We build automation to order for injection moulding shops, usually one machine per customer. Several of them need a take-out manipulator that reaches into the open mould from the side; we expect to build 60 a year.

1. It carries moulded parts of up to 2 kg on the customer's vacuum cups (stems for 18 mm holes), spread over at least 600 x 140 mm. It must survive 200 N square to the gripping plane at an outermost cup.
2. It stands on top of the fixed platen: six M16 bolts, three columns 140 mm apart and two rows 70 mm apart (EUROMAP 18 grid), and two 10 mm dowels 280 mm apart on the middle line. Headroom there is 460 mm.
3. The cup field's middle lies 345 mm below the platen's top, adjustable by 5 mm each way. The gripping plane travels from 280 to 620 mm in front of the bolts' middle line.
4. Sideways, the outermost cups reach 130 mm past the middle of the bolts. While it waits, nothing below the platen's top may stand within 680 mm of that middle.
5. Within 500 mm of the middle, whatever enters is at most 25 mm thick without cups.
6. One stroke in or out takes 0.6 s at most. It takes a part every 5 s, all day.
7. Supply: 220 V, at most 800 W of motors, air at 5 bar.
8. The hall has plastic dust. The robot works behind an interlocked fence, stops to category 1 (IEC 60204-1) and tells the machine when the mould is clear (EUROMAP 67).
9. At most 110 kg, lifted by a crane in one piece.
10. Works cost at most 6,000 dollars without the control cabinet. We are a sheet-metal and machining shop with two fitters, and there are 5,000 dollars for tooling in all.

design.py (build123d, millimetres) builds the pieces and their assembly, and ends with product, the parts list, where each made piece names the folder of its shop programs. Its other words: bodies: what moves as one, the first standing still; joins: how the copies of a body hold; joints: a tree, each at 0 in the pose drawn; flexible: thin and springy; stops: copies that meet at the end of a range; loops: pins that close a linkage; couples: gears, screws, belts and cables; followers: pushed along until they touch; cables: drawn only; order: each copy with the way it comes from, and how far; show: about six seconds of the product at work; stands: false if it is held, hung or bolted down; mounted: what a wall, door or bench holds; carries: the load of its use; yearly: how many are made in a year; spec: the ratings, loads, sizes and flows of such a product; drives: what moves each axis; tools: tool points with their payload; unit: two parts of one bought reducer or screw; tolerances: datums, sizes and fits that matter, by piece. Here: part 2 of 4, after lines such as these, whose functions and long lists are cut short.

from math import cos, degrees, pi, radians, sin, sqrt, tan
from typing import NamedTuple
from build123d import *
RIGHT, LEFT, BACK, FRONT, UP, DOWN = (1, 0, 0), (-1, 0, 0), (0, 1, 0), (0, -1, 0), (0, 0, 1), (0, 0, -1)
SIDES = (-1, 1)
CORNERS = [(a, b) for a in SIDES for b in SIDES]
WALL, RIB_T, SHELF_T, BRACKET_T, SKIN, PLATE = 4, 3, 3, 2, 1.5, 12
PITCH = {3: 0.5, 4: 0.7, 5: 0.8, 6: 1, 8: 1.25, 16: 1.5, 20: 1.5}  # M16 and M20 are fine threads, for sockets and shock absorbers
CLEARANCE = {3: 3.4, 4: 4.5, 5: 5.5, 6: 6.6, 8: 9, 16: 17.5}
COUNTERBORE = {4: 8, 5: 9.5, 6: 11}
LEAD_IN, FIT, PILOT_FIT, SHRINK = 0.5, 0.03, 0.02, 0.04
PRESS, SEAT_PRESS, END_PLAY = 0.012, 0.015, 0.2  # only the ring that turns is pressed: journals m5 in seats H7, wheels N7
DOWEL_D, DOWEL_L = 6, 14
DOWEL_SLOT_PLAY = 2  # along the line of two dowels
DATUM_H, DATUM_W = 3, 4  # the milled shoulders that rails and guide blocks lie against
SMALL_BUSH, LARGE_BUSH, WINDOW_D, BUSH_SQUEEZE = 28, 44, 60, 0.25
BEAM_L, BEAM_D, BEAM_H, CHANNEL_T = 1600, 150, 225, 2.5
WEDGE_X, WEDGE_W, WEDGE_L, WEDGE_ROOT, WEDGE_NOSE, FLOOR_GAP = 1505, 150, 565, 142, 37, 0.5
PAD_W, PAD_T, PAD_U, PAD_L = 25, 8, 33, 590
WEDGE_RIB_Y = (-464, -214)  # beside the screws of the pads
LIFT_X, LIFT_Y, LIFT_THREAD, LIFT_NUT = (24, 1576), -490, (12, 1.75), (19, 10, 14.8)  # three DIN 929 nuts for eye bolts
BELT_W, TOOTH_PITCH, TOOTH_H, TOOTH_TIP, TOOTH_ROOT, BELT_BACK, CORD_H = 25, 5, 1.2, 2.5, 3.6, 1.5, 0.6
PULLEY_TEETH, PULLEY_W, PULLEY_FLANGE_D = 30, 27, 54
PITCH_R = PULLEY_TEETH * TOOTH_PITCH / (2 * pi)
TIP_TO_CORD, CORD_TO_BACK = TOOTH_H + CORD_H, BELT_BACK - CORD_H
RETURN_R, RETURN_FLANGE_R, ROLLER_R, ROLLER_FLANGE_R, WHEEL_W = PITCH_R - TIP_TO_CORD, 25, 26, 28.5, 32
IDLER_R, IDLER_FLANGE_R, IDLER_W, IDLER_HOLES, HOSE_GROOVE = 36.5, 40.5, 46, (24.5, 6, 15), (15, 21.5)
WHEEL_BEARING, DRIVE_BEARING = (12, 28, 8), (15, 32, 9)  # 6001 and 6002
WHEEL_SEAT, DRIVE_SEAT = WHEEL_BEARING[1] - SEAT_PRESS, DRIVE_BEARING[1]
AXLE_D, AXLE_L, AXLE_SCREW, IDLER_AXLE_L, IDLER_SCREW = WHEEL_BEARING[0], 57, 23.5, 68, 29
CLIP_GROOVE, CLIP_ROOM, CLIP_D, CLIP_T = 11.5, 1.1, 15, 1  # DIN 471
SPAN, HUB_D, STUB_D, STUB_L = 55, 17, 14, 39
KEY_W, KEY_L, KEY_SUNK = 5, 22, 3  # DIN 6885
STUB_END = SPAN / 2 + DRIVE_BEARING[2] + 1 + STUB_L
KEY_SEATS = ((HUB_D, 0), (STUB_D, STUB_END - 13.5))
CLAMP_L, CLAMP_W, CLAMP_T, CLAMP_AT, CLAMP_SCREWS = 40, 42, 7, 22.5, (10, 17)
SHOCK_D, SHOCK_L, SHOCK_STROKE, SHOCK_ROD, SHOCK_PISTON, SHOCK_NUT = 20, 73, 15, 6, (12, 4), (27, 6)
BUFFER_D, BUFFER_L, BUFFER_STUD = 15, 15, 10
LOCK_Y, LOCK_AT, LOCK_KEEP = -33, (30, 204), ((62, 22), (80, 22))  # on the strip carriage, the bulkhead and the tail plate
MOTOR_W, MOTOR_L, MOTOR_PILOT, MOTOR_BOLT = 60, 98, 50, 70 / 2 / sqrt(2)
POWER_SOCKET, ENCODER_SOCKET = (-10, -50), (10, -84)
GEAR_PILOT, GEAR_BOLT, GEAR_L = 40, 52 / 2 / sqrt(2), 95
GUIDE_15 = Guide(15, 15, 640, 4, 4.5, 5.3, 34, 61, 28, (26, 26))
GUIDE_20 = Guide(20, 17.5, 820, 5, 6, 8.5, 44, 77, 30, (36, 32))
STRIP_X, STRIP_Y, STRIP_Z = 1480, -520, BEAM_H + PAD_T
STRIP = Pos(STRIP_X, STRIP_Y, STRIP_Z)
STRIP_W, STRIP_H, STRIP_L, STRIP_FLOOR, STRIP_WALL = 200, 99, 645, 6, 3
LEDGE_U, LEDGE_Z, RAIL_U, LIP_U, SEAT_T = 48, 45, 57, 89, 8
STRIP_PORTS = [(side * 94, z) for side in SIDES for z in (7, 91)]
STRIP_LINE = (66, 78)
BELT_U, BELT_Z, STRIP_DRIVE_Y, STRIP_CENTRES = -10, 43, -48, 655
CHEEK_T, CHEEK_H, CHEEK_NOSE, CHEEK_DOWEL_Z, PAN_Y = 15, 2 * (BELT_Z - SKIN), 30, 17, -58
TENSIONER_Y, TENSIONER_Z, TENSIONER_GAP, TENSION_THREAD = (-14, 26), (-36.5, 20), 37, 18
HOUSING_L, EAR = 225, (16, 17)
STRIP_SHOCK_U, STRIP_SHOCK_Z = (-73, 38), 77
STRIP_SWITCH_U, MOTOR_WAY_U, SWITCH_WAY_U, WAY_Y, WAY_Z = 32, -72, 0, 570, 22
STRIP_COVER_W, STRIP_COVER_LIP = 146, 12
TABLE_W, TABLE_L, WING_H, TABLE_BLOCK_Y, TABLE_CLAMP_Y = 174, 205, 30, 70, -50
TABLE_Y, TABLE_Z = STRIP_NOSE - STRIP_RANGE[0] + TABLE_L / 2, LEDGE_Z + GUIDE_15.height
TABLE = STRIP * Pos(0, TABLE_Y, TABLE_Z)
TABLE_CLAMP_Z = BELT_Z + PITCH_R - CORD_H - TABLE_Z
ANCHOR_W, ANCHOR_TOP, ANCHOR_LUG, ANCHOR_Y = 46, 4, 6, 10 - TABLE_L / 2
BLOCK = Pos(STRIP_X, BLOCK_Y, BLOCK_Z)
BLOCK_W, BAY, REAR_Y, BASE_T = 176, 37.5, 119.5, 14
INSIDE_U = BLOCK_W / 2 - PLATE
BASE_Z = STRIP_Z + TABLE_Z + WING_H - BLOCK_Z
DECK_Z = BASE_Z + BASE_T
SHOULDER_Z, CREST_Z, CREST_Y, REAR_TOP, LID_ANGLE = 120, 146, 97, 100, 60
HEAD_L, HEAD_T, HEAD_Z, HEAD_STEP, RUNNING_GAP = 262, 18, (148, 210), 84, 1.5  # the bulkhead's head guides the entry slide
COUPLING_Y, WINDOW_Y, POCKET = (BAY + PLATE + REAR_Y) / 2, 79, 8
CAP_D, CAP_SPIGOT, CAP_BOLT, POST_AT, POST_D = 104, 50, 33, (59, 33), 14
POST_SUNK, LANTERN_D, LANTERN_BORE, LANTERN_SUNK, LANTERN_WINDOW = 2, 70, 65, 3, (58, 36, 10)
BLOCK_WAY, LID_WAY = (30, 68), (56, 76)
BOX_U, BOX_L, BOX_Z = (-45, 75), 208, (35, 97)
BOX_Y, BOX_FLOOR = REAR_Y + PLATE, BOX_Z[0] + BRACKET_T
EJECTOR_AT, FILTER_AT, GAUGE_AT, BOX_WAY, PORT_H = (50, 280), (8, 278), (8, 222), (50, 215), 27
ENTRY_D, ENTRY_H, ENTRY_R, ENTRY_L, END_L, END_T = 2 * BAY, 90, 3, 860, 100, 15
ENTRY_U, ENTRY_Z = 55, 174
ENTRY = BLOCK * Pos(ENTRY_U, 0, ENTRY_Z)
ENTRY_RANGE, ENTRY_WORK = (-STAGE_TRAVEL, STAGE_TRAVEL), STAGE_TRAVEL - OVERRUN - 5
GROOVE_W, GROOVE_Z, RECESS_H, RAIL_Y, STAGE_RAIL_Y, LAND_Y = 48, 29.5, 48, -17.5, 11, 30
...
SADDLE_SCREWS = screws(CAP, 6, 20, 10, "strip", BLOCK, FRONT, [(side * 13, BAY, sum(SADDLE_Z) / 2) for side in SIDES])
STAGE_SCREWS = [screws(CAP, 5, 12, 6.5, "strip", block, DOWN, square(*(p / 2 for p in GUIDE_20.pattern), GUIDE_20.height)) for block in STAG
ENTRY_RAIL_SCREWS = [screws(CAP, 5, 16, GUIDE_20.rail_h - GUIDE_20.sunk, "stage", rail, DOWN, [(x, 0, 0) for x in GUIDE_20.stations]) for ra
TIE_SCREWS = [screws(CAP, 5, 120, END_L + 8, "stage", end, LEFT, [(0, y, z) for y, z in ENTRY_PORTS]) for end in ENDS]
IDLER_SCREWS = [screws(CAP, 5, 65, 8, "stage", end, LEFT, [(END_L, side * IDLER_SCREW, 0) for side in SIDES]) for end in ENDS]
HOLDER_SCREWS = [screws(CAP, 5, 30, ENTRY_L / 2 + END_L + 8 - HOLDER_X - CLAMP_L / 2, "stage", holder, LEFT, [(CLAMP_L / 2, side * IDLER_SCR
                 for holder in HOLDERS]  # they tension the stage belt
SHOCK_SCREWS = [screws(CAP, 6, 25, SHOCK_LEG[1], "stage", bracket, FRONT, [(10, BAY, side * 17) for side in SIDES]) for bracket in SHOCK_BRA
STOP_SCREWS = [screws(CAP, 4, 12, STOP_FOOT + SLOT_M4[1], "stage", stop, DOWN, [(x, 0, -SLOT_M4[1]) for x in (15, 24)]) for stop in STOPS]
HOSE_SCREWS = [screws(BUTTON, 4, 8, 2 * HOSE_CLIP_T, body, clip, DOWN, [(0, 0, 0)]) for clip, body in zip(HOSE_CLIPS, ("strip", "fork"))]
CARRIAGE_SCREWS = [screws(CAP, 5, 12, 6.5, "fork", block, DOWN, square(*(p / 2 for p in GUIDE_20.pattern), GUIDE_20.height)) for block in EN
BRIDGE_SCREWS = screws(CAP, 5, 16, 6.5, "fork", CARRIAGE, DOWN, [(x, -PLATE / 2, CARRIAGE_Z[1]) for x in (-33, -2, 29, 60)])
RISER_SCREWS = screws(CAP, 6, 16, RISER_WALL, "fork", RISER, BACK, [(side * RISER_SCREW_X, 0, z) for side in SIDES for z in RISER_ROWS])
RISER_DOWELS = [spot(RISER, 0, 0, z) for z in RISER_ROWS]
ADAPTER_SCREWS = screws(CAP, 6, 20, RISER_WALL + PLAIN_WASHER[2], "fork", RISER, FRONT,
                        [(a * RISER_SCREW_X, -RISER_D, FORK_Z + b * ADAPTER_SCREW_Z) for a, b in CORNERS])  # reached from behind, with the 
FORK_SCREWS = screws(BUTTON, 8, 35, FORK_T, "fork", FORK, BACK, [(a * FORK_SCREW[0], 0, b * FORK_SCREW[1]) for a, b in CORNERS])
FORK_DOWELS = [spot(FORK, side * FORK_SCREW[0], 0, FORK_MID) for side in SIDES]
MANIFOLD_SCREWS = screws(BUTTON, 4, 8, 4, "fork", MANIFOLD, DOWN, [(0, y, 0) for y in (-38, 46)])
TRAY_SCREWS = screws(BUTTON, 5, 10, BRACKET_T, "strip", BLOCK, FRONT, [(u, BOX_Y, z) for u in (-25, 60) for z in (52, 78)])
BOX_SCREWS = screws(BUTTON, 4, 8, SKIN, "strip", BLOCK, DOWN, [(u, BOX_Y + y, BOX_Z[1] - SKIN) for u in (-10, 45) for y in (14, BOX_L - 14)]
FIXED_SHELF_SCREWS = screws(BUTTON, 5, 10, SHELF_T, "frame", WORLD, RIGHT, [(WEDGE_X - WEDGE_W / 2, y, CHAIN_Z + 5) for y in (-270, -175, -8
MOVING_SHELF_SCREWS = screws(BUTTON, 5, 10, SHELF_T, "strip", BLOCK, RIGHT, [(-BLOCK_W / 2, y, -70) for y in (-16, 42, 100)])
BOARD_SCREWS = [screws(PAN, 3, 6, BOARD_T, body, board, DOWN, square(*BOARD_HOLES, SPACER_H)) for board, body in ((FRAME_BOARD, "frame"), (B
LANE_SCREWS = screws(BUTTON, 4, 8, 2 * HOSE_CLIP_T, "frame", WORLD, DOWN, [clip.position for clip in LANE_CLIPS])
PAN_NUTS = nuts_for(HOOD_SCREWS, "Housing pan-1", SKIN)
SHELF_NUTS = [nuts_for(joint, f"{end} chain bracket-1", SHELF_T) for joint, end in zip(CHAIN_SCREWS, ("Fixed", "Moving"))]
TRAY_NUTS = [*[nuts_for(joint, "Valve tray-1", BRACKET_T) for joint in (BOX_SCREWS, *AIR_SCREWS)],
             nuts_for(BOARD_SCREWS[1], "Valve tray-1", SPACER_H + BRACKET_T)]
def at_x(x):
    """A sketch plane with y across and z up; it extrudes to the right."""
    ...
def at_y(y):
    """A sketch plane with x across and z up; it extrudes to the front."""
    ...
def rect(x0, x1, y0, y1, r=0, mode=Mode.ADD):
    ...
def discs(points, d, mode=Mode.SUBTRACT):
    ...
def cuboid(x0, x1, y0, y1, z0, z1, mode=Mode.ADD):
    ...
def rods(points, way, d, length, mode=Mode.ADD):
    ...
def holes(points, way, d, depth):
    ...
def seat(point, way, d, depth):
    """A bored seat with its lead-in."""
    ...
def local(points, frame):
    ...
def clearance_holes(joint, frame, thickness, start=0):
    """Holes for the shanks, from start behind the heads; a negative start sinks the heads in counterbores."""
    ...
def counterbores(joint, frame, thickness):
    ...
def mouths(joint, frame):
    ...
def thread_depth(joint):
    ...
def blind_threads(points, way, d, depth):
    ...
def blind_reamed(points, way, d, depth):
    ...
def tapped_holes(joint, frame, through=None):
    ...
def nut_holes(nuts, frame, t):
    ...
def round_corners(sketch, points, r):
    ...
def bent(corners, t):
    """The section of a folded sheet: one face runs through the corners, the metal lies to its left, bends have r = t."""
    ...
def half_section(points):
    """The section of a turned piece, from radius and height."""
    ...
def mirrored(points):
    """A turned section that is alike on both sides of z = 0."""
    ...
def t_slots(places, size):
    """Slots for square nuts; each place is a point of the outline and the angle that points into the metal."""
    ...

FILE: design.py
def make_wedge_floor():
    half, nut = WEDGE_W / 2 - RIB_T, WEDGE.inverse() * LIFT_NUTS[2]
    with BuildPart() as p:
        extrude(at_x(-half) * bent([(-WEDGE_L, -RIB_T), (-WEDGE_L, -WEDGE_NOSE), (-FLOOR_GAP, -WEDGE_ROOT)], CHANNEL_T), 2 * half)
        fillet(p.edges().filter_by(Axis.Y).group_by(Axis.Z)[-1], RIB_T + 0.5)
        holes([nut.position], heading_in(nut, DOWN), LIFT_NUT[2], CHANNEL_T)
    return p.part


def wedge_rib(y):
    """Takes the slide's rocking moment from the pads to the wedge's walls"""
    half = WEDGE_W / 2 - RIB_T
    with BuildPart() as p:
        with BuildSketch(at_y(y)) as outline:
            rect(-half, half, round(wedge_z(y - RIB_T) + CHANNEL_T + 0.1, 1), -RIB_T)
            round_corners(outline, [(side * half, -RIB_T) for side in SIDES], RIB_T + 1)
        extrude(amount=RIB_T)
    return p.part


def make_outer_wedge_rib():
    return wedge_rib(WEDGE_RIB_Y[0])


def make_inner_wedge_rib():
    return wedge_rib(WEDGE_RIB_Y[1])


def make_slide_pad():
    with BuildPart() as p:
        cuboid(-PAD_W / 2, PAD_W / 2, 0, PAD_L, -PAD_T, 0)
        tapped_holes(PAD_SCREWS[0], PADS[0], PAD_T)
        holes(local(PAD_DOWELS[:1], PADS[0]), DOWN, DOWEL_D, PAD_T)
    return p.part


# ---- Strip slide
def strip_section():
    half, inner, datum = STRIP_W / 2, STRIP_W / 2 - STRIP_WALL, RAIL_U + GUIDE_15.rail_w / 2
    with BuildSketch() as section:
        Polygon((0, 0), (half, 0), (half, STRIP_H), (LIP_U, STRIP_H), (LIP_U, LEDGE_Z), (LEDGE_U, LEDGE_Z), (LEDGE_U, STRIP_FLOOR), (0, STRIP_FLOOR), align=None)
        round_corners(section, [(half, 0), (half, STRIP_H), (LEDGE_U, STRIP_FLOOR)], 3)
        rect(datum, datum + DATUM_W, LEDGE_Z, LEDGE_Z + DATUM_H)
        chamber = [(LEDGE_U + STRIP_WALL, STRIP_WALL), (88, STRIP_WALL), (88, 13), (inner, 15), (inner, LEDGE_Z - STRIP_WALL),
                   (RAIL_U + 12, LEDGE_Z - STRIP_WALL), (RAIL_U + 7, LEDGE_Z - SEAT_T), (LEDGE_U + STRIP_WALL, LEDGE_Z - SEAT_T)]
        Polygon(*chamber, align=None, mode=Mode.SUBTRACT)
        round_corners(section, chamber, 1.5)
        rect(LIP_U + 2.5, half - 3, LEDGE_Z + 1, 85, 1.5, Mode.SUBTRACT)
        discs([port for port in STRIP_PORTS if port[0] > 0], 5 - PITCH[5])
        rect(half - 1, half, *STRIP_LINE, mode=Mode.SUBTRACT)
        mirror(about=Plane.YZ)
    return section.sketch


def make_strip_body():
    in_hole, in_slot = local(PAD_DOWELS, STRIP)
    with BuildPart() as p:
        extrude(at_y(STRIP_L) * strip_section(), STRIP_L)
        for joint in STRIP_RAIL_SCREWS:
            tapped_holes(joint, STRIP, SEAT_T)
        for joint in PAD_SCREWS:
            clearance_holes(joint, STRIP, STRIP_FLOOR)
        for joint in (DRIVE_PLATE_SCREWS, TAIL_PLATE_SCREWS):
            tapped_holes(joint, STRIP, thread_depth(joint))
        for joint in (STRIP_SWITCH_SCREWS, LANE_SCREWS):
            tapped_holes(joint, STRIP, STRIP_FLOOR)
        # A hole reamed to a slip fit and a slot that points at it take the pads' dowels
        holes([in_hole], UP, DOWEL_D + PILOT_FIT, STRIP_FLOOR)
        with BuildSketch(), Locations((in_slot.X, in_slot.Y)):
            SlotCenterToCenter(DOWEL_SLOT_PLAY, DOWEL_D + PILOT_FIT)
        extrude(amount=STRIP_FLOOR, mode=Mode.SUBTRACT)
        holes([(MOTOR_WAY_U, WAY_Y, 0)], UP, SMALL_BUSH, STRIP_WALL)
        holes([(SWITCH_WAY_U, WAY_Y, 0)], UP, SMALL_BUSH, STRIP_FLOOR)
        holes([(STRIP_W / 2, TABLE_Y + LOCK_Y, STRIP_PORTS[-1][1])], LEFT, LOCK_SCREWS.d, STRIP_W / 2 - LIP_U)  # thread of the transport lock
    return p.part


def make_drive_plate():
    with BuildPart() as p:
        with BuildSketch(at_y(0)):
            rect(SKIN - STRIP_W / 2, STRIP_W / 2 - SKIN, SKIN, STRIP_H - SKIN, 2)
            with Locations((BELT_U, BELT_Z)), GridLocations(0, 2 * PITCH_R, 1, 2):  # passes the belt, but no finger
                SlotOverall(BELT_W + 10, 9, mode=Mode.SUBTRACT)
            discs([(MOTOR_WAY_U, WAY_Z)], SMALL_BUSH)
        extrude(amount=PLATE)
        clearance_holes(DRIVE_PLATE_SCREWS, STRIP, PLATE)
        for joint in CHEEK_SCREWS:
            counterbores(joint, STRIP, PLATE)
        holes(local(CHEEK_DOWELS, STRIP), BACK, DOWEL_D, PLATE)
        holes([(STRIP_SHOCK_U[0], 0, STRIP_SHOCK_Z)], FRONT, SHOCK_D, PLATE)
        tapped_holes(COVER_FRONT_SCREWS, STRIP)
    return p.part


def make_tail_plate():
    """The strip slide's inner end; it carries the belt's tensioner and a shock absorber."""
    frame, half = STRIP * Pos(0, STRIP_L, 0), STRIP_W / 2
    with BuildPart() as p:
        with BuildSketch(at_y(PLATE)):
            rect(-half, half, 0, STRIP_H + EAR[1], 3)
            rect(EAR[0] - half, half - EAR[0], STRIP_H, 2 * STRIP_H, 7, Mode.SUBTRACT)
            with Locations((0, STRIP_H)), GridLocations(STRIP_COVER_W - SKIN, 0, 2, 1):  # the cover's lips slide out through these
                SlotCenterToCenter(2 * (STRIP_COVER_LIP - SKIN), 7, rotation=90, mode=Mode.SUBTRACT)
        extrude(amount=PLATE)
        clearance_holes(TAIL_PLATE_SCREWS, frame, PLATE)
        clearance_holes(TENSION_SCREWS, frame, PLATE, 6.5 - PLATE)
        holes([(STRIP_SHOCK_U[1], 0, STRIP_SHOCK_Z)], BACK, SHOCK_D, PLATE)
        tapped_holes(COVER_TAIL_SCREWS, frame)
        tapped_holes(LOCK_SCREWS, frame, PLATE)
    return p.part


def make_bearing_cheek():
    with BuildPart() as p:
        with BuildSketch(at_x(0)) as outline:
            rect(-CHEEK_NOSE, -STRIP_DRIVE_Y - PLATE, -CHEEK_H / 2, CHEEK_H / 2)
            round_corners(outline, [(-CHEEK_NOSE, side * CHEEK_H / 2) for side in SIDES], 10)
        extrude(amount=CHEEK_T)
        holes([(0, 0, 0)], RIGHT, DRIVE_BEARING[1] - 4, CHEEK_T)
        seat((0, 0, 0), RIGHT, DRIVE_SEAT, DRIVE_BEARING[2] + END_PLAY)
        seat((CHEEK_T, 0, 0), LEFT, GEAR_PILOT, 3)
        counterbores(GEAR_SCREWS[0], CHEEKS[0], CHEEK_T)
        tapped_holes(CHEEK_SCREWS[0], CHEEKS[0])
        blind_reamed(local(CHEEK_DOWELS[:2], CHEEKS[0]), FRONT, DOWEL_D, DOWEL_L / 2 + 1)
        for side in SIDES:  # for the pan, whichever way up the cheek stands
            blind_threads([(CHEEK_T / 2, PAN_Y - STRIP_DRIVE_Y, side * CHEEK_H / 2)], (0, 0, -side), PAN_SCREWS.d, thread_depth(PAN_SCREWS))
    return p.part


def make_tension_block():
    with BuildPart() as p:
        with BuildSketch(at_y(TENSIONER_Y[1])):
            rect(-AXLE_L / 2, AXLE_L / 2, *TENSIONER_Z, 1)
            rect(-TENSIONER_GAP / 2, TENSIONER_GAP / 2, -ROLLER_FLANGE_R - 4, 2 * TENSIONER_Z[1], 8.5, Mode.SUBTRACT)
        extrude(amount=TENSIONER_Y[1] - TENSIONER_Y[0])
        cuboid(-AXLE_L, AXLE_L, -AXLE_D / 2, TENSIONER_Y[1], -AXLE_D / 2 - 0.05, AXLE_D / 2 + 0.05, Mode.SUBTRACT)
        blind_threads(*mouths(TENSION_SCREWS, TENSIONER), TENSION_SCREWS.d, TENSION_THREAD)
        clearance_holes(RETAINING_SCREWS, TENSIONER, RETAINING_SCREWS.grip)
    return p.part


def make_strip_cover():
    half, frame = STRIP_COVER_W / 2, STRIP * Pos(0, 0, STRIP_H)
    with BuildPart() as p:
        extrude(at_y(STRIP_L - 1) * bent([(half, SKIN - STRIP_COVER_LIP), (half, SKIN), (-half, SKIN), (-half, SKIN - STRIP_COVER_LIP)], SKIN), STRIP_L - 2)
        with BuildSketch():
            rect(5 - half, half - 5, -PLATE - 2, STRIP_L + PLATE, 3)
        extrude(amount=SKIN)
        clearance_holes(COVER_FRONT_SCREWS, frame, SKIN)
        clearance_holes(COVER_TAIL_SCREWS, frame, SKIN)
    return p.part


def make_housing_hood():
    half = STRIP_W / 2
    with BuildPart() as p:
        extrude(at_y(0) * bent([(half, 0), (half, STRIP_H), (-half, STRIP_H), (-half, 0)], SKIN), HOUSING_L)
        clearance_holes(COVER_FRONT_SCREWS, STRIP, SKIN, SKIN)
        clearance_holes(HOOD_SCREWS, STRIP, SKIN)
    return p.part


def make_housing_pan():
    half, top = STRIP_W / 2 - SKIN - 0.3, STRIP_H - SKIN
    with BuildPart() as p:
        extrude(at_x(-half) * bent([(24 - HOUSING_L, top), (-HOUSING_L, top), (-HOUSING_L, 0), (0, 0)], SKIN), 2 * half)
        for side in SIDES:  # clears the hood's bends
            cuboid(side * (half - 2), side * half, -HOUSING_L, 0, top - 3 * SKIN, top, Mode.SUBTRACT)
        clearance_holes(PAN_SCREWS, STRIP, SKIN)
        nut_holes(PAN_NUTS, STRIP, SKIN)
    return p.part


def make_strip_carriage():
    datum = RAIL_U + GUIDE_15.block_w / 2
    with BuildPart() as p:
        with BuildSketch():
            RectangleRounded(TABLE_W, TABLE_L, 3)
            rect(-32, 32, 38, 92, 10, Mode.SUBTRACT)
            rect(BELT_U - ANCHOR_W / 2 - 6, BELT_U + ANCHOR_W / 2 + 6, -TABLE_L, ANCHOR_Y, 5.5, Mode.SUBTRACT)  # sinks the anchor's lug and its screw heads
        extrude(amount=WING_H)
        cuboid(PLATE - TABLE_W / 2, TABLE_W / 2 - PLATE, -TABLE_L, TABLE_L, PLATE, WING_H, Mode.SUBTRACT)
        cuboid(datum, datum + 2 * DATUM_W, -TABLE_L / 2, TABLE_L / 2, -DATUM_H, 0)
        with BuildSketch():  # room for the belt anchor
            rect(BELT_U - ANCHOR_W / 2 - 1, BELT_U + ANCHOR_W / 2 + 1, -TABLE_L, TABLE_CLAMP_Y + CLAMP_AT + CLAMP_L / 2 + 7, 7)
        extrude(amount=ANCHOR_TOP, mode=Mode.SUBTRACT)
        for joint in TABLE_SCREWS:
            counterbores(joint, TABLE, PLATE)
        for joint in BELT_SCREWS[:2]:  # ways for the key of the clamp screws
            holes(local(joint.seats, TABLE), UP, CLEARANCE[4], WING_H)
        tapped_holes(ANCHOR_SCREWS, TABLE)
        tapped_holes(STRIP_FLAG_SCREWS, TABLE, PLATE)
        tapped_holes(BASE_SCREWS, TABLE)
        blind_reamed(local(BASE_DOWELS, TABLE), DOWN, DOWEL_D, DOWEL_L / 2 + 1)
        holes([(TABLE_W / 2, LOCK_Y, STRIP_PORTS[-1][1] - TABLE_Z)], LEFT, CLEARANCE[LOCK_SCREWS.d], PLATE)  # takes the tip of the transport lock
    return p.part


def make_belt_anchor():
    """Holds both ends of the strip belt; with its three screws out, the carriage rolls away and lays the clamps open"""
    front = ANCHOR_Y - ANCHOR_LUG
    with BuildPart() as p:
        with Locations((BELT_U, 0, 0)):
            cuboid(-ANCHOR_W / 2, ANCHOR_W / 2, front, TABLE_CLAMP_Y + CLAMP_AT + CLAMP_L / 2, TABLE_CLAMP_Z, ANCHOR_TOP)
            cuboid(-ANCHOR_W / 2, ANCHOR_W / 2, front, ANCHOR_Y, ANCHOR_TOP, PLATE)
            cuboid(-BELT_W / 2 - 0.5, BELT_W / 2 + 0.5, front, 0, TABLE_CLAMP_Z, TABLE_CLAMP_Z + BELT_BACK, Mode.SUBTRACT)
        for joint in BELT_SCREWS[:2]:
            counterbores(joint, TABLE, ANCHOR_TOP - TABLE_CLAMP_Z)
        clearance_holes(ANCHOR_SCREWS, TABLE, ANCHOR_LUG)
    return p.part


def make_belt_clamp():
    groove = TOOTH_ROOT + 0.1
    with BuildPart() as p:
        with BuildSketch():
            RectangleRounded(CLAMP_L + 2, CLAMP_W, 2)
        extrude(amount=-CLAMP_T)
        with BuildSketch(), GridLocations(TOOTH_PITCH, 0, CLAMP_L // TOOTH_PITCH, 1):
            SlotOverall(BELT_W + 3.5, groove, rotation=90)
        extrude(amount=-TOOTH_H - 0.1, mode=Mode.SUBTRACT)
        tapped_holes(BELT_SCREWS[0], CLAMPS[0], CLAMP_T)
    return p.part


def make_strip_flag():
    drop = TABLE_Z - STRIP_FLOOR - SWITCH_H - SWITCH_GAP
    with BuildPart() as p:
        extrude(at_y(FLAG_L / 2) * bent([(BRACKET_T / 2, -drop), (BRACKET_T / 2, 0), (-28, 0)], BRACKET_T), FLAG_L)
        clearance_holes(STRIP_FLAG_SCREWS, STRIP_FLAG, BRACKET_T)
    return p.part


def make_entry_flag():
    with BuildPart() as p:
        with BuildSketch():
            rect(-ENTRY_FLAG_L / 2, ENTRY_FLAG_L / 2, GROOVE_W / 2 - LAND_Y, ENTRY_SWITCH_Y + 6 - LAND_Y, 2)
        extrude(amount=BRACKET_T)
        clearance_holes(ENTRY_FLAG_SCREWS[0], ENTRY_FLAGS[0], BRACKET_T)
    return p.part


# ---- Shafts, pulleys and belts of both axes
def drive_shaft_profile(stock=0):
    """The pulley and its flanges are warmed and shrunk on to the hub."""
    hub, journal, stub = (HUB_D + SHRINK + stock) / 2, (DRIVE_BEARING[0] + PRESS + stock) / 2, (STUB_D - FIT) / 2
    shoulder, end = SPAN / 2, SPAN / 2 + DRIVE_BEARING[2] + 1
    return [(0, -end), (journal - LEAD_IN, -end), (journal, LEAD_IN - end), (journal, -shoulder), (hub - 0.3, -shoulder), (hub, 0.3 - shoulder),
            (hub, shoulder - 0.3), (hub - 0.3, shoulder), (journal, shoulder), (journal, end - LEAD_IN), (stub, end),
            (stub, STUB_END - LEAD_IN), (stub - LEAD_IN, STUB_END), (0, STUB_END)]


KEY_PLACES = [Plane((d / 2 - KEY_SUNK, 0, z), UP, RIGHT) for d, z in KEY_SEATS]


def make_drive_shaft():
    with BuildPart() as p:
        revolve(half_section(drive_shaft_profile()), Axis.Z)
        with BuildSketch(*KEY_PLACES):
            SlotOverall(KEY_L, KEY_W)
        extrude(amount=KEY_W, mode=Mode.SUBTRACT)
    return p.part


def keyway_top(d):
    return d / 2 + KEY_W - KEY_SUNK + 0.3


def pulley_section():
    r, floor = PITCH_R - CORD_H, PITCH_R - TIP_TO_CORD - 0.1
    with BuildSketch() as section:
        Circle(r)
        with PolarLocations(0, PULLEY_TEETH):
            Polygon((floor, -TOOTH_TIP / 2), (r + 0.2, -TOOTH_ROOT / 2 - 0.1), (r + 0.2, TOOTH_ROOT / 2 + 0.1), (floor, TOOTH_TIP / 2), align=None, mode=Mode.SUBTRACT)
    return section.sketch


def make_drive_pulley():
    with BuildPart() as p:
        extrude(pulley_section(), PULLEY_W / 2, both=True)
        for side in SIDES:
            seat((0, 0, side * PULLEY_W / 2), (0, 0, -side), HUB_D, PULLEY_W / 2)
        cuboid(0, keyway_top(HUB_D), -KEY_W / 2, KEY_W / 2, -PULLEY_W, PULLEY_W, Mode.SUBTRACT)
    return p.part


def pulley_flange_profile():
    bore, hub, rim, length = HUB_D / 2, 10, PULLEY_FLANGE_D / 2, (SPAN - PULLEY_W) / 2
    return [(bore + LEAD_IN, 0), (rim - 2.5, 0), (rim, 0.6), (rim, 2), (13, 2), (13, length - 4), (hub, length - 1), (hub, length), (bore, length), (bore, LEAD_IN)]


def make_pulley_flange():
    """Guides the belt, and spaces the pulley from the bearing."""
    with BuildPart() as p:
        revolve(half_section(pulley_flange_profile()), Axis.Z)
    return p.part


def wheel_profile(tread, flange, width=WHEEL_W, groove=()):
    bore, half = WHEEL_SEAT / 2, width / 2
    floor = half - WHEEL_BEARING[2]
    return mirrored([(tread, PULLEY_W / 2), (flange, PULLEY_W / 2), *groove, (flange, half - LEAD_IN), (flange - LEAD_IN, half),
                     (bore + LEAD_IN, half), (bore, half - LEAD_IN), (bore, floor), (bore - 2, floor)])


def make_return_pulley():
    with BuildPart() as p:
        revolve(half_section(wheel_profile(RETURN_R, RETURN_FLANGE_R)), Axis.Z)
    return p.part


def make_roller():
    with BuildPart() as p:
        revolve(half_section(wheel_profile(ROLLER_R, ROLLER_FLANGE_R)), Axis.Z)
    return p.part


HOSE_GROOVE_R = IDLER_R + TIP_TO_CORD - VACUUM_D / 2


def make_idler_pulley():
    """The vacuum hose runs beside the belt, on the radius of its cords; with a groove on each side, the pulley fits either way round."""
    (near, far), (circle, count, d) = HOSE_GROOVE, IDLER_HOLES
    groove = [(IDLER_FLANGE_R, near), (HOSE_GROOVE_R, near), (HOSE_GROOVE_R, far), (IDLER_FLANGE_R, far)]
    with BuildPart() as p:
        revolve(half_section(wheel_profile(IDLER_R, IDLER_FLANGE_R, IDLER_W, groove)), Axis.Z)
        with PolarLocations(circle, count):
            Hole(d / 2)
    return p.part

def axle_profile(length, width=WHEEL_W):
    r, inner, outer = (AXLE_D - PILOT_FIT) / 2, width / 2, width / 2 + CLIP_ROOM
    return mirrored([(r, inner), (CLIP_GROOVE / 2, inner), (CLIP_GROOVE / 2, outer), (r, outer), (r, length / 2 - LEAD_IN), (r - LEAD_IN, length / 2), (0, length / 2)])


def tensioned_axle(length, width, screw):
    with BuildPart() as p:
        revolve(half_section(axle_profile(length, width)), Axis.Z)
        holes([(-AXLE_D / 2, 0, side * screw) for side in SIDES], RIGHT, 5, AXLE_D)
    return p.part


def make_return_axle():
    return tensioned_axle(AXLE_L, WHEEL_W, AXLE_SCREW)


def make_idler_axle():
    return tensioned_axle(IDLER_AXLE_L, IDLER_W, IDLER_SCREW)


POST_L = 2 * (BAY + POST_SUNK)


def end_threads():
    for side in SIDES:
        blind_threads([(0, 0, side * POST_L / 2)], (0, 0, -side), POST_SCREWS[0].d, thread_depth(POST_SCREWS[0]))


def make_roller_axle():
    with BuildPart() as p:
        revolve(half_section(axle_profile(POST_L)), Axis.Z)
        end_threads()
    return p.part


def post_profile():
    r, half = (POST_D - PILOT_FIT) / 2, POST_L / 2
    return mirrored([(r, half - LEAD_IN), (r - LEAD_IN, half), (0, half)])


def make_spacer_post():
    with BuildPart() as p:
        revolve(half_section(post_profile()), Axis.Z)
        end_threads()
    return p.part


def cord_point(legs, s, inward):
    """The point at s along a belt's cord line, which starts at the origin toward -x, moved toward the teeth."""
    x, y, angle = 0, 0, pi
    for leg in legs:
        step = min(s, run_length([leg]))
        if isinstance(leg, tuple):
            r = leg[0] if leg[1] > 0 else -leg[0]
            x, y, angle = x + r * (sin(angle + step / r) - sin(angle)), y - r * (cos(angle + step / r) - cos(angle)), angle + step / r
        else:
            x, y = x + step * cos(angle), y + step * sin(angle)
        s -= step
    return x - inward * sin(angle), y + inward * cos(angle)


TOOTH = [(-TOOTH_ROOT / 2, CORD_H), (-TOOTH_TIP / 2, TIP_TO_CORD), (TOOTH_TIP / 2, TIP_TO_CORD), (TOOTH_ROOT / 2, CORD_H)]


def belt(legs, closed=True):
    """A closed belt starts in the middle of a tooth, an open one between two."""
    length = run_length(legs)
    first, count = (0, round(length / TOOTH_PITCH)) if closed else (TOOTH_PITCH / 2, int(length / TOOTH_PITCH))
    teeth = [cord_point(legs, (first + k * TOOTH_PITCH + along) % length, inward) for k in range(count) for along, inward in TOOTH]
    with BuildPart() as p:
        with BuildSketch():
            with BuildLine():
                for k, leg in enumerate(legs):
                    start, middle, end = (cord_point(legs, run_length(legs[:k]) + part * run_length([leg]), -CORD_TO_BACK) for part in (0, 0.5, 1))
                    ThreePointArc(start, middle, end) if isinstance(leg, tuple) else Line(start, end)
                if not closed:
                    Polyline(cord_point(legs, 0, -CORD_TO_BACK), cord_point(legs, 0, CORD_H), *teeth, cord_point(legs, length, CORD_H), end)
            make_face()
            if closed:
                Polygon(*teeth, align=None, mode=Mode.SUBTRACT)
        extrude(amount=BELT_W, dir=UP)
    return p.part


def make_strip_belt():
    return belt(STRIP_BELT)


def make_entry_belt():
    return belt(ENTRY_BELT)


def make_stage_belt():
    return belt([STAGE_RUN], closed=False)


def make_stage_belt_loop():
    """The stretch of the stage belt that dips over the rollers and round the drive pulley."""
    with BuildPart() as p:
        add(belt(STAGE_LOOP, closed=False))
        cuboid(-2 * ROLLER_U - 1, 1, -TIP_TO_CORD - 1, CORD_TO_BACK + 0.05, 0, BELT_W, Mode.SUBTRACT)
    return p.part


# ---- Drive block
def make_block_base():
    in_hole, in_slot = local(BASE_DOWELS, BLOCK)
    with BuildPart() as p:
        with BuildSketch(Plane.XY.offset(BASE_Z)):
            rect(-BLOCK_W / 2, BLOCK_W / 2, -BAY, REAR_Y)
        extrude(amount=BASE_T)
        with BuildSketch(Plane.XY.offset(DECK_Z)):
            rect(-66, 66, 22 - BAY, BAY - 4, 8)
            rect(-66, 66, BAY + PLATE + 4, REAR_Y - 22, 8)
        extrude(amount=-10, mode=Mode.SUBTRACT)
        counterbores(BASE_SCREWS, BLOCK, BASE_T)
        # A hole reamed to a slip fit locates the base on one dowel, and a slot that points at it squares the base on the other
        holes([in_hole], UP, DOWEL_D + PILOT_FIT, BASE_T)
        with BuildSketch(Plane.XY.offset(BASE_Z)), Locations((in_slot.X, in_slot.Y)):
            SlotCenterToCenter(DOWEL_SLOT_PLAY, DOWEL_D + PILOT_FIT)
        extrude(amount=BASE_T, mode=Mode.SUBTRACT)
        tapped_holes(FRONT_FOOT_SCREWS, BLOCK)
        tapped_holes(REAR_FOOT_SCREWS, BLOCK)
    return p.part


def post_sockets(side):
    """Bored with the seat of the bearing cap, so the posts and axles line the two bearings up"""
    for points, d in ((TIE_POINTS[:4], POST_D), (TIE_POINTS[4:], AXLE_D)):
        holes([(u, side * BAY, z) for u, z in points], (0, side, 0), d, POST_SUNK)


def make_block_front():
    with BuildPart() as p:
        with BuildSketch(at_y(-BAY)):
            rect(-BLOCK_W / 2, BLOCK_W / 2, BASE_Z, SHOULDER_Z, 2)
        extrude(amount=PLATE)
        seat((0, -BAY, 0), FRONT, CAP_SPIGOT, PLATE)
        post_sockets(-1)
        for joint in (CAP_SCREWS[0], POST_SCREWS[0], FRONT_FOOT_SCREWS):
            counterbores(joint, BLOCK, PLATE)
    return p.part


def make_block_bulkhead():
    """Carries the inner bearing, and rises behind the entry slide with its guide blocks and switches"""
    left, right, (chin, top), back = -INSIDE_U, HEAD_L - INSIDE_U, HEAD_Z, BAY + HEAD_T
    block_y = STAGE_RAIL_Y + GUIDE_20.height
    with BuildPart() as p:
        with BuildSketch(at_y(back)) as outline:
            Polygon((left, DECK_Z), (INSIDE_U, DECK_Z), (INSIDE_U, chin), (right, chin), (right, top), (left, top), align=None)
            round_corners(outline, [(left, top), (right, top), (right, chin)], 3)
            discs([(INSIDE_U + 2.5, chin - 2.5)], 8.5)  # lets the cutter past the corner of the block's side
            rect(-42, 42, 56, 80, 10, Mode.SUBTRACT)
        extrude(amount=HEAD_T)
        cuboid(left, right, BAY + PLATE, back, DECK_Z, HEAD_STEP, Mode.SUBTRACT)
        cuboid(left, right, BAY, BAY + RUNNING_GAP, SADDLE_Z[1], top, Mode.SUBTRACT)
        cuboid(left, right, BAY, block_y, ENTRY_Z - GUIDE_20.block_w / 2, top, Mode.SUBTRACT)
        seat((0, BAY, 0), BACK, CAP_SPIGOT, PLATE)
        seat((0, BAY + PLATE, 0), FRONT, LANTERN_D, LANTERN_SUNK)
        post_sockets(1)
        counterbores(CAP_SCREWS[1], BLOCK, PLATE)
        for joint in (POST_SCREWS[1], SADDLE_SCREWS):
            counterbores(joint, BLOCK, HEAD_T)
        for joint in STAGE_SCREWS:
            counterbores(joint, BLOCK, back - block_y)
        for joint in (*SIDE_SCREWS, ENTRY_SWITCH_SCREWS):
            tapped_holes(joint, BLOCK)
        blind_threads(local([STANDOFF.position], BLOCK), BACK, 4, 10)
        holes([(LOCK_AT[0], back, LOCK_AT[1])], FRONT, LOCK_SCREWS.d, HEAD_T)  # thread of the transport lock
    return p.part


def lantern_profile():
    half, bore = (REAR_Y - BAY - PLATE - END_PLAY) / 2 + LANTERN_SUNK, LANTERN_BORE / 2
    tight, free = (LANTERN_D + SHRINK) / 2, (LANTERN_D - PILOT_FIT) / 2
    return [(bore, -half), (tight - LEAD_IN, -half), (tight, LEAD_IN - half), (tight, 5 - half), (free, 6 - half),
            (free, half - LEAD_IN), (free - LEAD_IN, half), (bore, half)]


def make_coupling_lantern():
    """Centres the gearhead's plate on the bulkhead's bearing"""
    with BuildPart() as p:
        revolve(half_section(lantern_profile()), Axis.Z)
        with BuildSketch(at_x(0)):
            RectangleRounded(*LANTERN_WINDOW, rotation=90)
        extrude(amount=LANTERN_D, both=True, mode=Mode.SUBTRACT)
    return p.part


def make_belt_saddle():
    """Holds the entry belt's lower run to the block"""
    (low, high), top, half = SADDLE_Z, ENTRY_Z - BRIDGE_CLAMP_Z, GROOVE_W / 2 - RUNNING_GAP
    with BuildPart() as p:
        with BuildSketch(at_x(-CLAMP_L / 2)):
            Polygon((-half, low), (BAY, low), (BAY, high), (half, high), (half, top), (-half, top), align=None)
            rect(-BELT_W / 2 - 0.5, BELT_W / 2 + 0.5, top - BELT_BACK, top, mode=Mode.SUBTRACT)
            rect(-SADDLE_SLOT[0] / 2, SADDLE_SLOT[0] / 2, low, low + SADDLE_SLOT[1], mode=Mode.SUBTRACT)
        extrude(amount=CLAMP_L)
        clearance_holes(BELT_SCREWS[4], BLOCK, top - low)
        tapped_holes(SADDLE_SCREWS, BLOCK)
    return p.part


def lid_z(y):
    return CREST_Z - (y - CREST_Y) * tan(radians(LID_ANGLE))


def block_side(side):
    """The right one comes off alone, and lays pulley and rollers open for threading the belt."""
    step = BAY + RUNNING_GAP
    with BuildPart() as p:
        with BuildSketch(at_x(side * INSIDE_U)) as outline:
            Polygon((-BAY, DECK_Z), (REAR_Y, DECK_Z), (REAR_Y, lid_z(REAR_Y)), (CREST_Y, CREST_Z), (step, CREST_Z), (step, SHOULDER_Z), (-BAY, SHOULDER_Z), align=None)
            round_corners(outline, [(CREST_Y, CREST_Z), (step, SHOULDER_Z)], 2.8)
            discs([(WINDOW_Y, 0)], WINDOW_D)  # reaches the coupling's clamp screws
        extrude(amount=side * PLATE)
        with BuildSketch(at_x(side * INSIDE_U)):
            rect(8 - BAY, BAY - 4, -58, SHOULDER_Z - 6, 10)
            rect(BAY + HEAD_T + 2, REAR_Y - 22, 36, SHOULDER_Z - 6, 10)
        extrude(amount=side * POCKET, mode=Mode.SUBTRACT)
        clearance_holes(SIDE_SCREWS[side > 0], BLOCK, PLATE)
        tapped_holes(REAR_SCREWS[side > 0], BLOCK)
        tapped_holes(LID_SCREWS[side > 0], BLOCK)
        if side < 0:
            tapped_holes(MOVING_SHELF_SCREWS, BLOCK, PLATE)
    return p.part


def make_left_block_side():
    return block_side(-1)


def make_right_block_side():
    return block_side(1)


def make_block_rear():
    with BuildPart() as p:
        with BuildSketch(at_y(BOX_Y)):
            rect(-BLOCK_W / 2, BLOCK_W / 2, BASE_Z, REAR_TOP, 2)
            discs([BLOCK_WAY], SMALL_BUSH)
        extrude(amount=PLATE)
        with BuildSketch(at_y(REAR_Y)):
            for side in SIDES:
                rect(side * 40, side * (INSIDE_U - 4), DECK_Z + 8, 42, 10)
        extrude(amount=-POCKET, mode=Mode.SUBTRACT)
        seat((0, BOX_Y, 0), FRONT, GEAR_PILOT, PLATE)
        seat((0, REAR_Y, 0), BACK, LANTERN_D, LANTERN_SUNK)
        for joint in (GEAR_SCREWS[1], *REAR_SCREWS, REAR_FOOT_SCREWS):
            counterbores(joint, BLOCK, PLATE)
        tapped_holes(TRAY_SCREWS, BLOCK, PLATE)
    return p.part


def make_block_lid():
    foot = REAR_Y + 3.5
    with BuildPart() as p:
        extrude(at_x(-BLOCK_W / 2) * bent([(BAY + HEAD_T + 0.5, CREST_Z), (CREST_Y, CREST_Z), (foot, lid_z(foot))], SKIN), BLOCK_W)
        holes([(*LID_WAY, CREST_Z)], UP, SMALL_BUSH, SKIN)
        for joint in LID_SCREWS:
            clearance_holes(joint, BLOCK, SKIN)
    return p.part


def bearing_cap_profile():
    rim, spigot, bore, back, nose = CAP_D / 2, (CAP_SPIGOT - FIT) / 2, DRIVE_SEAT / 2, SPAN / 2 - BAY, 8
    floor = back + DRIVE_BEARING[2] + END_PLAY
    return [(bore + LEAD_IN, back), (rim - LEAD_IN, back), (rim, back + LEAD_IN), (rim, 0), (spigot, 0), (spigot, nose - LEAD_IN), (spigot - LEAD_IN, nose),
            (11, nose), (11, floor + 2), (bore - 2, floor + 2), (bore - 2, floor), (bore, floor), (bore, back + LEAD_IN)]


def make_bearing_cap():
    with BuildPart() as p:
        revolve(half_section(bearing_cap_profile()), Axis.Z)
        tapped_holes(CAP_SCREWS[0], CAPS[0], BAY - SPAN / 2)
    return p.part


def make_valve_tray():
    front, back, top = BOX_Y, BOX_Y + BOX_L, BOX_Z[1] - SKIN
    with BuildPart() as p:
        section = bent([(front + 22, top), (front, top), (front, BOX_Z[0]), (back, BOX_Z[0]), (back, top), (back - 22, top)], BRACKET_T)
        extrude(at_x(BOX_U[0] + 2 * SKIN) * section, BOX_U[1] - BOX_U[0] - 4 * SKIN)
        holes([(BLOCK_WAY[0], front, BLOCK_WAY[1])], BACK, SMALL_BUSH, BRACKET_T)
        holes([(*BOX_WAY, BOX_FLOOR)], DOWN, SMALL_BUSH, BRACKET_T)
        holes(local(BOARD_SCREWS[1].seats, BLOCK), UP, 8, top)  # ways for the driver
        clearance_holes(TRAY_SCREWS, BLOCK, BRACKET_T)
        for nuts in TRAY_NUTS:
            nut_holes(nuts, BLOCK, BRACKET_T)
    return p.part


def make_valve_hood():
    (left, right), (low, high) = BOX_U, BOX_Z
    with BuildPart() as p:
        extrude(at_y(BOX_Y + BOX_L) * bent([(right, low), (right, high), (left, high), (left, low)], SKIN), BOX_L)
        clearance_holes(BOX_SCREWS, BLOCK, SKIN)
    return p.part


def make_fixed_chain_bracket():
    reach = WEDGE_X - WEDGE_W / 2 - SHELF_X - SHELF_T
    length = FIXED_SHELF_Y[1] - FIXED_SHELF_Y[0]
    with BuildPart() as p:
        extrude(at_y(length) * bent([(0, SHELF_LIP), (0, 0), (reach, 0), (reach, -26)], SHELF_T), length)
        clearance_holes(FIXED_SHELF_SCREWS, FIXED_SHELF, SHELF_T)
        nut_holes(SHELF_NUTS[0], FIXED_SHELF, SHELF_T)
    return p.part


def make_moving_chain_bracket():
    reach = STRIP_X - BLOCK_W / 2 - SHELF_X
    length = MOVING_SHELF_Y[1] - MOVING_SHELF_Y[0]
    tab_x, tab_y, (tip, height, root) = 7, length + 7, TIE_TAB
    with BuildPart() as p:
        extrude(at_y(length) * bent([(0, SHELF_LIP), (0, 0), (reach, 0), (reach, 31)], SHELF_T), length)
        extrude(at_x(tab_x) * bent([(length - 5, 0), (tab_y, 0), (tab_y, height)], SHELF_T), root)
        with BuildSketch(at_y(tab_y)):
            Polygon((tab_x + root, 12), (tab_x + root, height), (tab_x + tip, height), (tab_x + tip, height - tip), align=None)
        extrude(amount=SHELF_T, mode=Mode.SUBTRACT)
        holes([(tab_x + tip / 2, tab_y, z) for z in (34, 62)], FRONT, 7, SHELF_T)  # for two cable ties, which are left out
        cuboid(tab_x + root, reach, length - 16, length, 0, height, Mode.SUBTRACT)  # clears the tail plate's ear
        clearance_holes(MOVING_SHELF_SCREWS, MOVING_SHELF, SHELF_T)
        nut_holes(SHELF_NUTS[1], MOVING_SHELF, SHELF_T)
    return p.part


# ---- Entry slide and fork
def entry_section():
    half_h, skin, datum = ENTRY_H / 2, 2.5, -GUIDE_20.rail_w / 2
    with BuildSketch() as section:
        RectangleRounded(ENTRY_D, ENTRY_H, ENTRY_R)
        for side, seat_y in zip(SIDES, (RAIL_Y, STAGE_RAIL_Y)):
            rect(side * ENTRY_D, seat_y, -RECESS_H / 2, RECESS_H / 2, 1, Mode.SUBTRACT)
            rect(seat_y, seat_y + side * DATUM_H, datum - DATUM_W, datum)
            rect(-GROOVE_W / 2, GROOVE_W / 2, side * GROOVE_Z, side * ENTRY_H, 1, Mode.SUBTRACT)
            rect(-BAY - 2, 2.5 - BAY, side * 28, side * 32, 0.5, Mode.SUBTRACT)
        upper = [(RAIL_Y + SEAT_T, 9), (RAIL_Y + 3, 14), (RAIL_Y + 3, GROOVE_Z - skin),
                 (STAGE_RAIL_Y - 3, GROOVE_Z - skin), (STAGE_RAIL_Y - 3, 14), (STAGE_RAIL_Y - SEAT_T, 9)]
        chamber = [*[(y, -z) for y, z in upper], *upper[::-1]]
        Polygon(*chamber, align=None, mode=Mode.SUBTRACT)
        round_corners(section, chamber, 1.5)
        t_slots([((a * LAND_Y, b * half_h), -90 * b) for a, b in CORNERS], SLOT_M4)
        discs(ENTRY_PORTS, 5 - PITCH[5])
    return section.sketch


def make_entry_body():
    with BuildPart() as p:
        extrude(at_x(-ENTRY_L / 2) * entry_section(), ENTRY_L)
        for joint in ENTRY_RAIL_SCREWS:
            tapped_holes(joint, ENTRY, SEAT_T)
        for joint in TIE_SCREWS:
            tapped_holes(joint, ENTRY, thread_depth(joint))
        # Takes the tip of the transport lock when the slide is withdrawn
        holes([(LOCK_AT[0] - ENTRY_U - ENTRY_WORK, BAY, LOCK_AT[1] - ENTRY_Z)], FRONT, CLEARANCE[LOCK_SCREWS.d], 8)
    return p.part


def end_block(k):
    """A hood over the idler, whose axle slides in the two grooves."""
    with BuildPart() as p:
        with BuildSketch(at_x(0)):
            RectangleRounded(ENTRY_D, ENTRY_H, ENTRY_R)
            rect(-IDLER_ROOM / 2, IDLER_ROOM / 2, -ENTRY_H, ENTRY_H / 2 - END_WEB, mode=Mode.SUBTRACT)
            Rectangle(*AXLE_GROOVE, mode=Mode.SUBTRACT)
            discs(ENTRY_PORTS, CLEARANCE[5])
        extrude(amount=END_L)
        tapped_holes(SHOCK_SCREWS[k], ENDS[k], BAY)
    return p.part


def make_left_end_block():
    return end_block(0)


def make_right_end_block():
    with BuildPart() as p:
        add(end_block(1))
        with BuildSketch(at_y(0)):
            discs([(SIGHT_X, 0)], SIGHT_D, Mode.ADD)  # shows how the belt tracks
            with Locations(VENT_AT):
                SlotOverall(*VENT)
        extrude(amount=BAY, mode=Mode.SUBTRACT)
    return p.part


def make_entry_end_plate():
    frame = ENDS[1] * Pos(END_L, 0, 0)
    with BuildPart() as p:
        with BuildSketch(at_x(0)):
            rect(-BAY, BAY, STAGE_BELT_Z - HOLDER_T - 1, ENTRY_H / 2, ENTRY_R)
        extrude(amount=END_T)
        for joint in (TIE_SCREWS[1], IDLER_SCREWS[1], HOLDER_SCREWS[1]):
            clearance_holes(joint, frame, END_T, IDLER_SCREWS[1].grip - END_T)
    return p.part


def make_belt_holder():
    """Holds one end of the stage belt, and slides under the end block to tension it"""
    top = -ENTRY_H / 2 - STAGE_BELT_Z
    with BuildPart() as p:
        with BuildSketch(at_x(-CLAMP_L / 2)):
            rect(-HOLDER_W / 2, HOLDER_W / 2, -HOLDER_T, top)
            rect(-CLAMP_W / 2 - 1, CLAMP_W / 2 + 1, 0, top, mode=Mode.SUBTRACT)
            rect(-BELT_W / 2 - 0.5, BELT_W / 2 + 0.5, -BELT_BACK, 0, mode=Mode.SUBTRACT)
        extrude(amount=CLAMP_L)
        clearance_holes(BELT_SCREWS[5], HOLDERS[0], HOLDER_T)
        blind_threads(*mouths(HOLDER_SCREWS[0], HOLDERS[0]), HOLDER_SCREWS[0].d, 22)
    return p.part


def make_absorber_bracket():
    """Hooks over the end block's inner face, which takes the blow"""
    (length, front, back), (leg_l, leg_t), half = SHOCK_BOSS, SHOCK_LEG, SHOCK_BRACKET_H / 2
    with BuildPart() as p:
        cuboid(-length, 0, front, back, -half, half)
        for side in SIDES:
            cuboid(0, leg_l, BAY, BAY + leg_t, side * (SHOCK_D / 2 + 1), side * half)
        holes([(0, ENTRY_SHOCK_Y, 0)], LEFT, SHOCK_D, length)
        clearance_holes(SHOCK_SCREWS[0], SHOCK_BRACKETS[0], leg_t)
    return p.part


def make_stop_block():
    """Keeps the carriage on its rail while the belt is off; the shock absorbers end the stroke."""
    with BuildPart() as p:
        cuboid(0, STOP_L, -STOP_W / 2, STOP_W / 2, 0, STOP_FOOT)
        cuboid(0, STOP_POST, -STOP_W / 2, STOP_W / 2, 0, STOP_H)
        holes([(0, 0, STOP_H - BUFFER_D / 2)], RIGHT, 4, STOP_POST)
        clearance_holes(STOP_SCREWS[0], STOPS[0], STOP_FOOT)
    return p.part


def make_entry_carriage():
    half, datum = CARRIAGE_L / 2, GUIDE_20.block_w / 2
    with BuildPart() as p:
        with BuildSketch(at_y(0)):
            rect(-half, half, *CARRIAGE_Z, 2)
        extrude(amount=PLATE)
        cuboid(-half, half, 0, DATUM_H, datum, datum + DATUM_W)
        for joint in CARRIAGE_SCREWS:
            counterbores(joint, CARRIAGE, PLATE)
        tapped_holes(RISER_SCREWS, CARRIAGE, PLATE)
        holes(local(RISER_DOWELS, CARRIAGE), BACK, DOWEL_D, PLATE)
        tapped_holes(BRIDGE_SCREWS, CARRIAGE)
    return p.part


def make_belt_bridge():
    """Reaches over the slide to the belt's upper run"""
    low, belt_y, pad, (left, right) = CARRIAGE_Z[1], -CARRIAGE_Y, CLAMP_AT + CLAMP_L / 2, BRIDGE_X
    with BuildPart() as p:
        with BuildSketch(Plane.XY.offset(low)):
            rect(left, right, -PLATE, belt_y + GROOVE_W / 2 - RUNNING_GAP, 2)
            rect(pad, 2 * right, belt_y + HOSE_Y - HOSE_CLIP_R, 2 * belt_y, 6.5, Mode.SUBTRACT)  # for the hose and its clip
        extrude(amount=BRIDGE_T)
        cuboid(-pad, pad, belt_y - CLAMP_W / 2, belt_y + CLAMP_W / 2, BRIDGE_CLAMP_Z, low)
        cuboid(-pad, pad, belt_y - BELT_W / 2 - 0.5, belt_y + BELT_W / 2 + 0.5, BRIDGE_CLAMP_Z, BRIDGE_CLAMP_Z + BELT_BACK, Mode.SUBTRACT)
        counterbores(BRIDGE_SCREWS, CARRIAGE, BRIDGE_T)
        for joint in BELT_SCREWS[2:4]:
            counterbores(joint, CARRIAGE, low + BRIDGE_T - BRIDGE_CLAMP_Z)
        tapped_holes(HOSE_SCREWS[1], CARRIAGE)
    return p.part


def make_riser():
    """A stock tube; each screw sits inside it, and is reached through the opposite wall."""
    half, (in_hole, in_slot) = RISER_W / 2, local(RISER_DOWELS, RISER)
    with BuildPart() as p:
        with BuildSketch(Plane.XY.offset(RISER_Z[0])):
            rect(-half, half, -RISER_D, 0)
            rect(RISER_WALL - half, half - RISER_WALL, RISER_WALL - RISER_D, -RISER_WALL, mode=Mode.SUBTRACT)
            with Locations((0, -RISER_D)), GridLocations(2 * TENON_X, 0, 2, 1):
                Rectangle(TENON_W, 2 * TENON_H, mode=Mode.SUBTRACT)
        extrude(amount=RISER_Z[1] - RISER_Z[0])
        for y, width in ((0, KEY_SLOT_W), (RISER_WALL - RISER_D, CLEARANCE[ADAPTER_SCREWS.d])):
            with BuildSketch(at_y(y)), Locations((0, FORK_Z)), GridLocations(2 * RISER_SCREW_X, 2 * ADAPTER_SCREW_Z, 2, 2):
                SlotCenterToCenter(2 * FORK_TRIM, width, rotation=90)
            extrude(amount=RISER_WALL, mode=Mode.SUBTRACT)
        counterbores(RISER_SCREWS, RISER, RISER_D)
        # A hole reamed to a slip fit and a slot that points at it take the carriage's dowels
        holes([in_hole], FRONT, DOWEL_D + PILOT_FIT, RISER_WALL)
        with BuildSketch(at_y(0)), Locations((in_slot.X, in_slot.Z)):
            SlotCenterToCenter(DOWEL_SLOT_PLAY, DOWEL_D + PILOT_FIT, rotation=90)
        extrude(amount=RISER_WALL, mode=Mode.SUBTRACT)
        tapped_holes(MANIFOLD_SCREWS, RISER, RISER_WALL)
    return p.part


def make_fork_adapter():
    with BuildPart() as p:
        with BuildSketch(at_y(ADAPTER_T)):
            rect(*ADAPTER_X, -ADAPTER_H / 2, ADAPTER_H / 2, 4)
            rect(-40, 36, -22, 22, 10, Mode.SUBTRACT)
        extrude(amount=ADAPTER_T)
        with BuildSketch(at_y(ADAPTER_T)):
            for side, play in zip(SIDES, TENON_PLAY):
                with Locations((RISER_X - FORK_X + side * TENON_X, 0)):
                    Rectangle(TENON_W - play, ADAPTER_H)
        extrude(amount=END_PLAY - TENON_H)
        for joint in (ADAPTER_SCREWS, FORK_SCREWS):
            tapped_holes(joint, FORK, ADAPTER_T)
        holes(local(FORK_DOWELS, FORK), BACK, DOWEL_D, ADAPTER_T)
    return p.part


def make_fork():
    prongs = [FORK_MID + side * PRONG_PITCH / 2 for side in SIDES]
    low, high, pocket = prongs[0] - PRONG_W / 2, prongs[1] + PRONG_W / 2, PRONG_W - 2 * FORK_RIM
    in_slot, in_hole = local(FORK_DOWELS, FORK)
    with BuildPart() as p:
        with BuildSketch(at_y(0)) as outline:
            with BuildLine():
                Polyline((ROOT_X, HEEL_Z), (ROOT_X, high), (CROTCH_X, high), (CROTCH_X, low), (HEEL_FOOT_X, low))
                ThreePointArc((HEEL_FOOT_X, low), HEEL_CROWN, (ROOT_X, HEEL_Z))
            make_face()
            for z in prongs:
                rect(TIP_HOLE_X, CROTCH_X, z - PRONG_W / 2, z + PRONG_W / 2)
                discs([(TIP_HOLE_X, z)], PRONG_W, Mode.ADD)
                discs([(TIP_HOLE_X + (3 * pair + k) * CUP_PITCH, z) for pair in range(4) for k in range(2)], CUP_HOLE)
            round_corners(outline, [(CROTCH_X, low + PRONG_W), (CROTCH_X, high - PRONG_W), (ROOT_X, HEEL_Z), (ROOT_X, high)], 6.5)
        extrude(amount=FORK_T)
        with BuildSketch(at_y(0)):
            for z in prongs:
                SlotCenterPoint(((TIP_HOLE_X + POCKET_END_X) / 2, z), (TIP_HOLE_X, z), pocket)
            for bounds in ROOT_POCKETS:
                rect(*bounds, 10)
        extrude(amount=FORK_T - FORK_WEB, mode=Mode.SUBTRACT)
        # A blind hole F7 and a blind slot take the dowels, so the fork goes on one way only and comes off by hand
        blind_reamed([in_hole], FRONT, DOWEL_D + PILOT_FIT, FORK_DOWEL_REACH + 1)
        with BuildSketch(at_y(0)), Locations((in_slot.X, in_slot.Z)):
            SlotCenterToCenter(4, DOWEL_D + PILOT_FIT)
        extrude(amount=FORK_DOWEL_REACH + 1, mode=Mode.SUBTRACT)
        clearance_holes(FORK_SCREWS, FORK, FORK_T)
    return p.part

# ---- Bought: guides, drives and bearings
def rail_section(guide, play=0):
    half, groove = guide.rail_w / 2 + play, 0.65 * guide.rail_h
    side = [(half, 0), (half, groove - 2.5), (half - 2, groove - 1), (half - 2, groove + 1), (half, groove + 2.5), (half, guide.rail_h + play)]
    with BuildSketch(at_x(0)) as section:
        Polygon(*side, *[(-y, z) for y, z in reversed(side)], align=None)
    return section.sketch


def guide_rail(guide):
    with BuildPart() as p:
        extrude(rail_section(guide), guide.rail_l / 2, both=True)
        with Locations(*[(x, 0, guide.rail_h) for x in guide.stations]):
            CounterBoreHole(guide.hole / 2, COUNTERBORE[guide.screw] / 2, guide.sunk)
    return p.part


def block_threads(guide):
    return square(guide.pattern[0] / 2, guide.pattern[1] / 2, guide.height), DOWN, guide.screw, guide.screw + 2.5


def guide_block(guide):
    half_l, half_w = guide.block_l / 2, guide.block_w / 2
    with BuildPart() as p:
        cuboid(11 - half_l, half_l - 11, -half_w, half_w, 4.5, guide.height)
        cuboid(-half_l, half_l, 0.5 - half_w, half_w - 0.5, 4.5, guide.height - 1)  # ball returns and wipers
        rods([(half_l, 0, guide.height - 6)], RIGHT, 6, 5)  # grease nipple
        extrude(rail_section(guide, 0.05), half_l, both=True, mode=Mode.SUBTRACT)
        holes(*block_threads(guide))
    return p.part


def make_strip_rail():
    return guide_rail(GUIDE_15)


def make_strip_guide_block():
    return guide_block(GUIDE_15)


def make_entry_rail():
    return guide_rail(GUIDE_20)


def make_entry_guide_block():
    return guide_block(GUIDE_20)


def make_servo():
    half = MOTOR_W / 2
    with BuildPart() as p:
        with BuildSketch():
            RectangleRounded(MOTOR_W, MOTOR_W, 4)
        extrude(amount=-MOTOR_L)
        with BuildSketch(Plane.XY.offset(-7)), GridLocations(MOTOR_W, MOTOR_W, 2, 2):
            RectangleRounded(22, 22, 5)
        extrude(amount=-MOTOR_L, mode=Mode.SUBTRACT)
        with BuildSketch(Plane.XY.offset(-20), Plane.XY.offset(-70)):  # seams of the end shield and the encoder's cap
            Rectangle(MOTOR_W, MOTOR_W)
            Rectangle(MOTOR_W - 2, MOTOR_W - 2, mode=Mode.SUBTRACT)
        extrude(amount=1, mode=Mode.SUBTRACT)
        rods([(0, 0, 0)], UP, MOTOR_PILOT - FIT, 3)
        for y, z in (POWER_SOCKET, ENCODER_SOCKET):
            cuboid(half - 1, half + 5, y - 6, y + 6, z - 7, z + 7)
            with BuildSketch(Plane.XY.offset(z - 2)):  # barbs for the plug's latch
                Polygon((half + 3, y - 6.45), (half + 5, y - 6), (half + 5, y + 6), (half + 3, y + 6.45), align=None)
            extrude(amount=4)
        holes([(0, 0, 3)], DOWN, STUB_D + 0.1, 83)
        holes([(0, 0, -19.5)], DOWN, 31, 46)
        clearance_holes(MOTOR_SCREWS[0], MOTORS[0], 7)
    return p.part


def make_servo_rotor():
    with BuildPart() as p:
        rods([(0, 0, -79.9)], UP, STUB_D, 109.9)
        rods([(0, 0, -20)], DOWN, 30, 45)  # magnets
        chamfer(p.edges().sort_by(Axis.Z)[-1], LEAD_IN)
    return p.part


def make_servo_plug():
    """Its lead leaves along +x."""
    with BuildPart() as p:
        with BuildSketch():
            RectangleRounded(20, 17, 2)
        extrude(amount=16)
        rods([(10, 0, 10)], RIGHT, 11, 5)
        cuboid(-7, 7, -6, 6, 0, 5, Mode.SUBTRACT)
        cuboid(-2.2, 2.2, -6.6, 6.6, 3, 5, Mode.SUBTRACT)  # latch
    return p.part


def clamp_slit(r, z0, z1):
    """The slit of a clamping hub, and the recess of the screw that comes in it."""
    cuboid(-r, 0, -0.75, 0.75, z0, z1, Mode.SUBTRACT)
    holes([(-(r + STUB_D / 2) / 2, 4, (z0 + z1) / 2)], BACK, r / 3, r)


def motor_adapter(depth):
    """The input side of a gearhead, about the motor's flange face."""
    holes([(0, 0, 0)], UP, MOTOR_PILOT, 3.5)
    holes([(0, 0, 0)], UP, 30, depth)
    holes([(-11, 0, 18)], BACK, 6, MOTOR_W / 2)  # for the key of the clamp hub
    holes(square(MOTOR_BOLT, MOTOR_BOLT), UP, 5, 12)
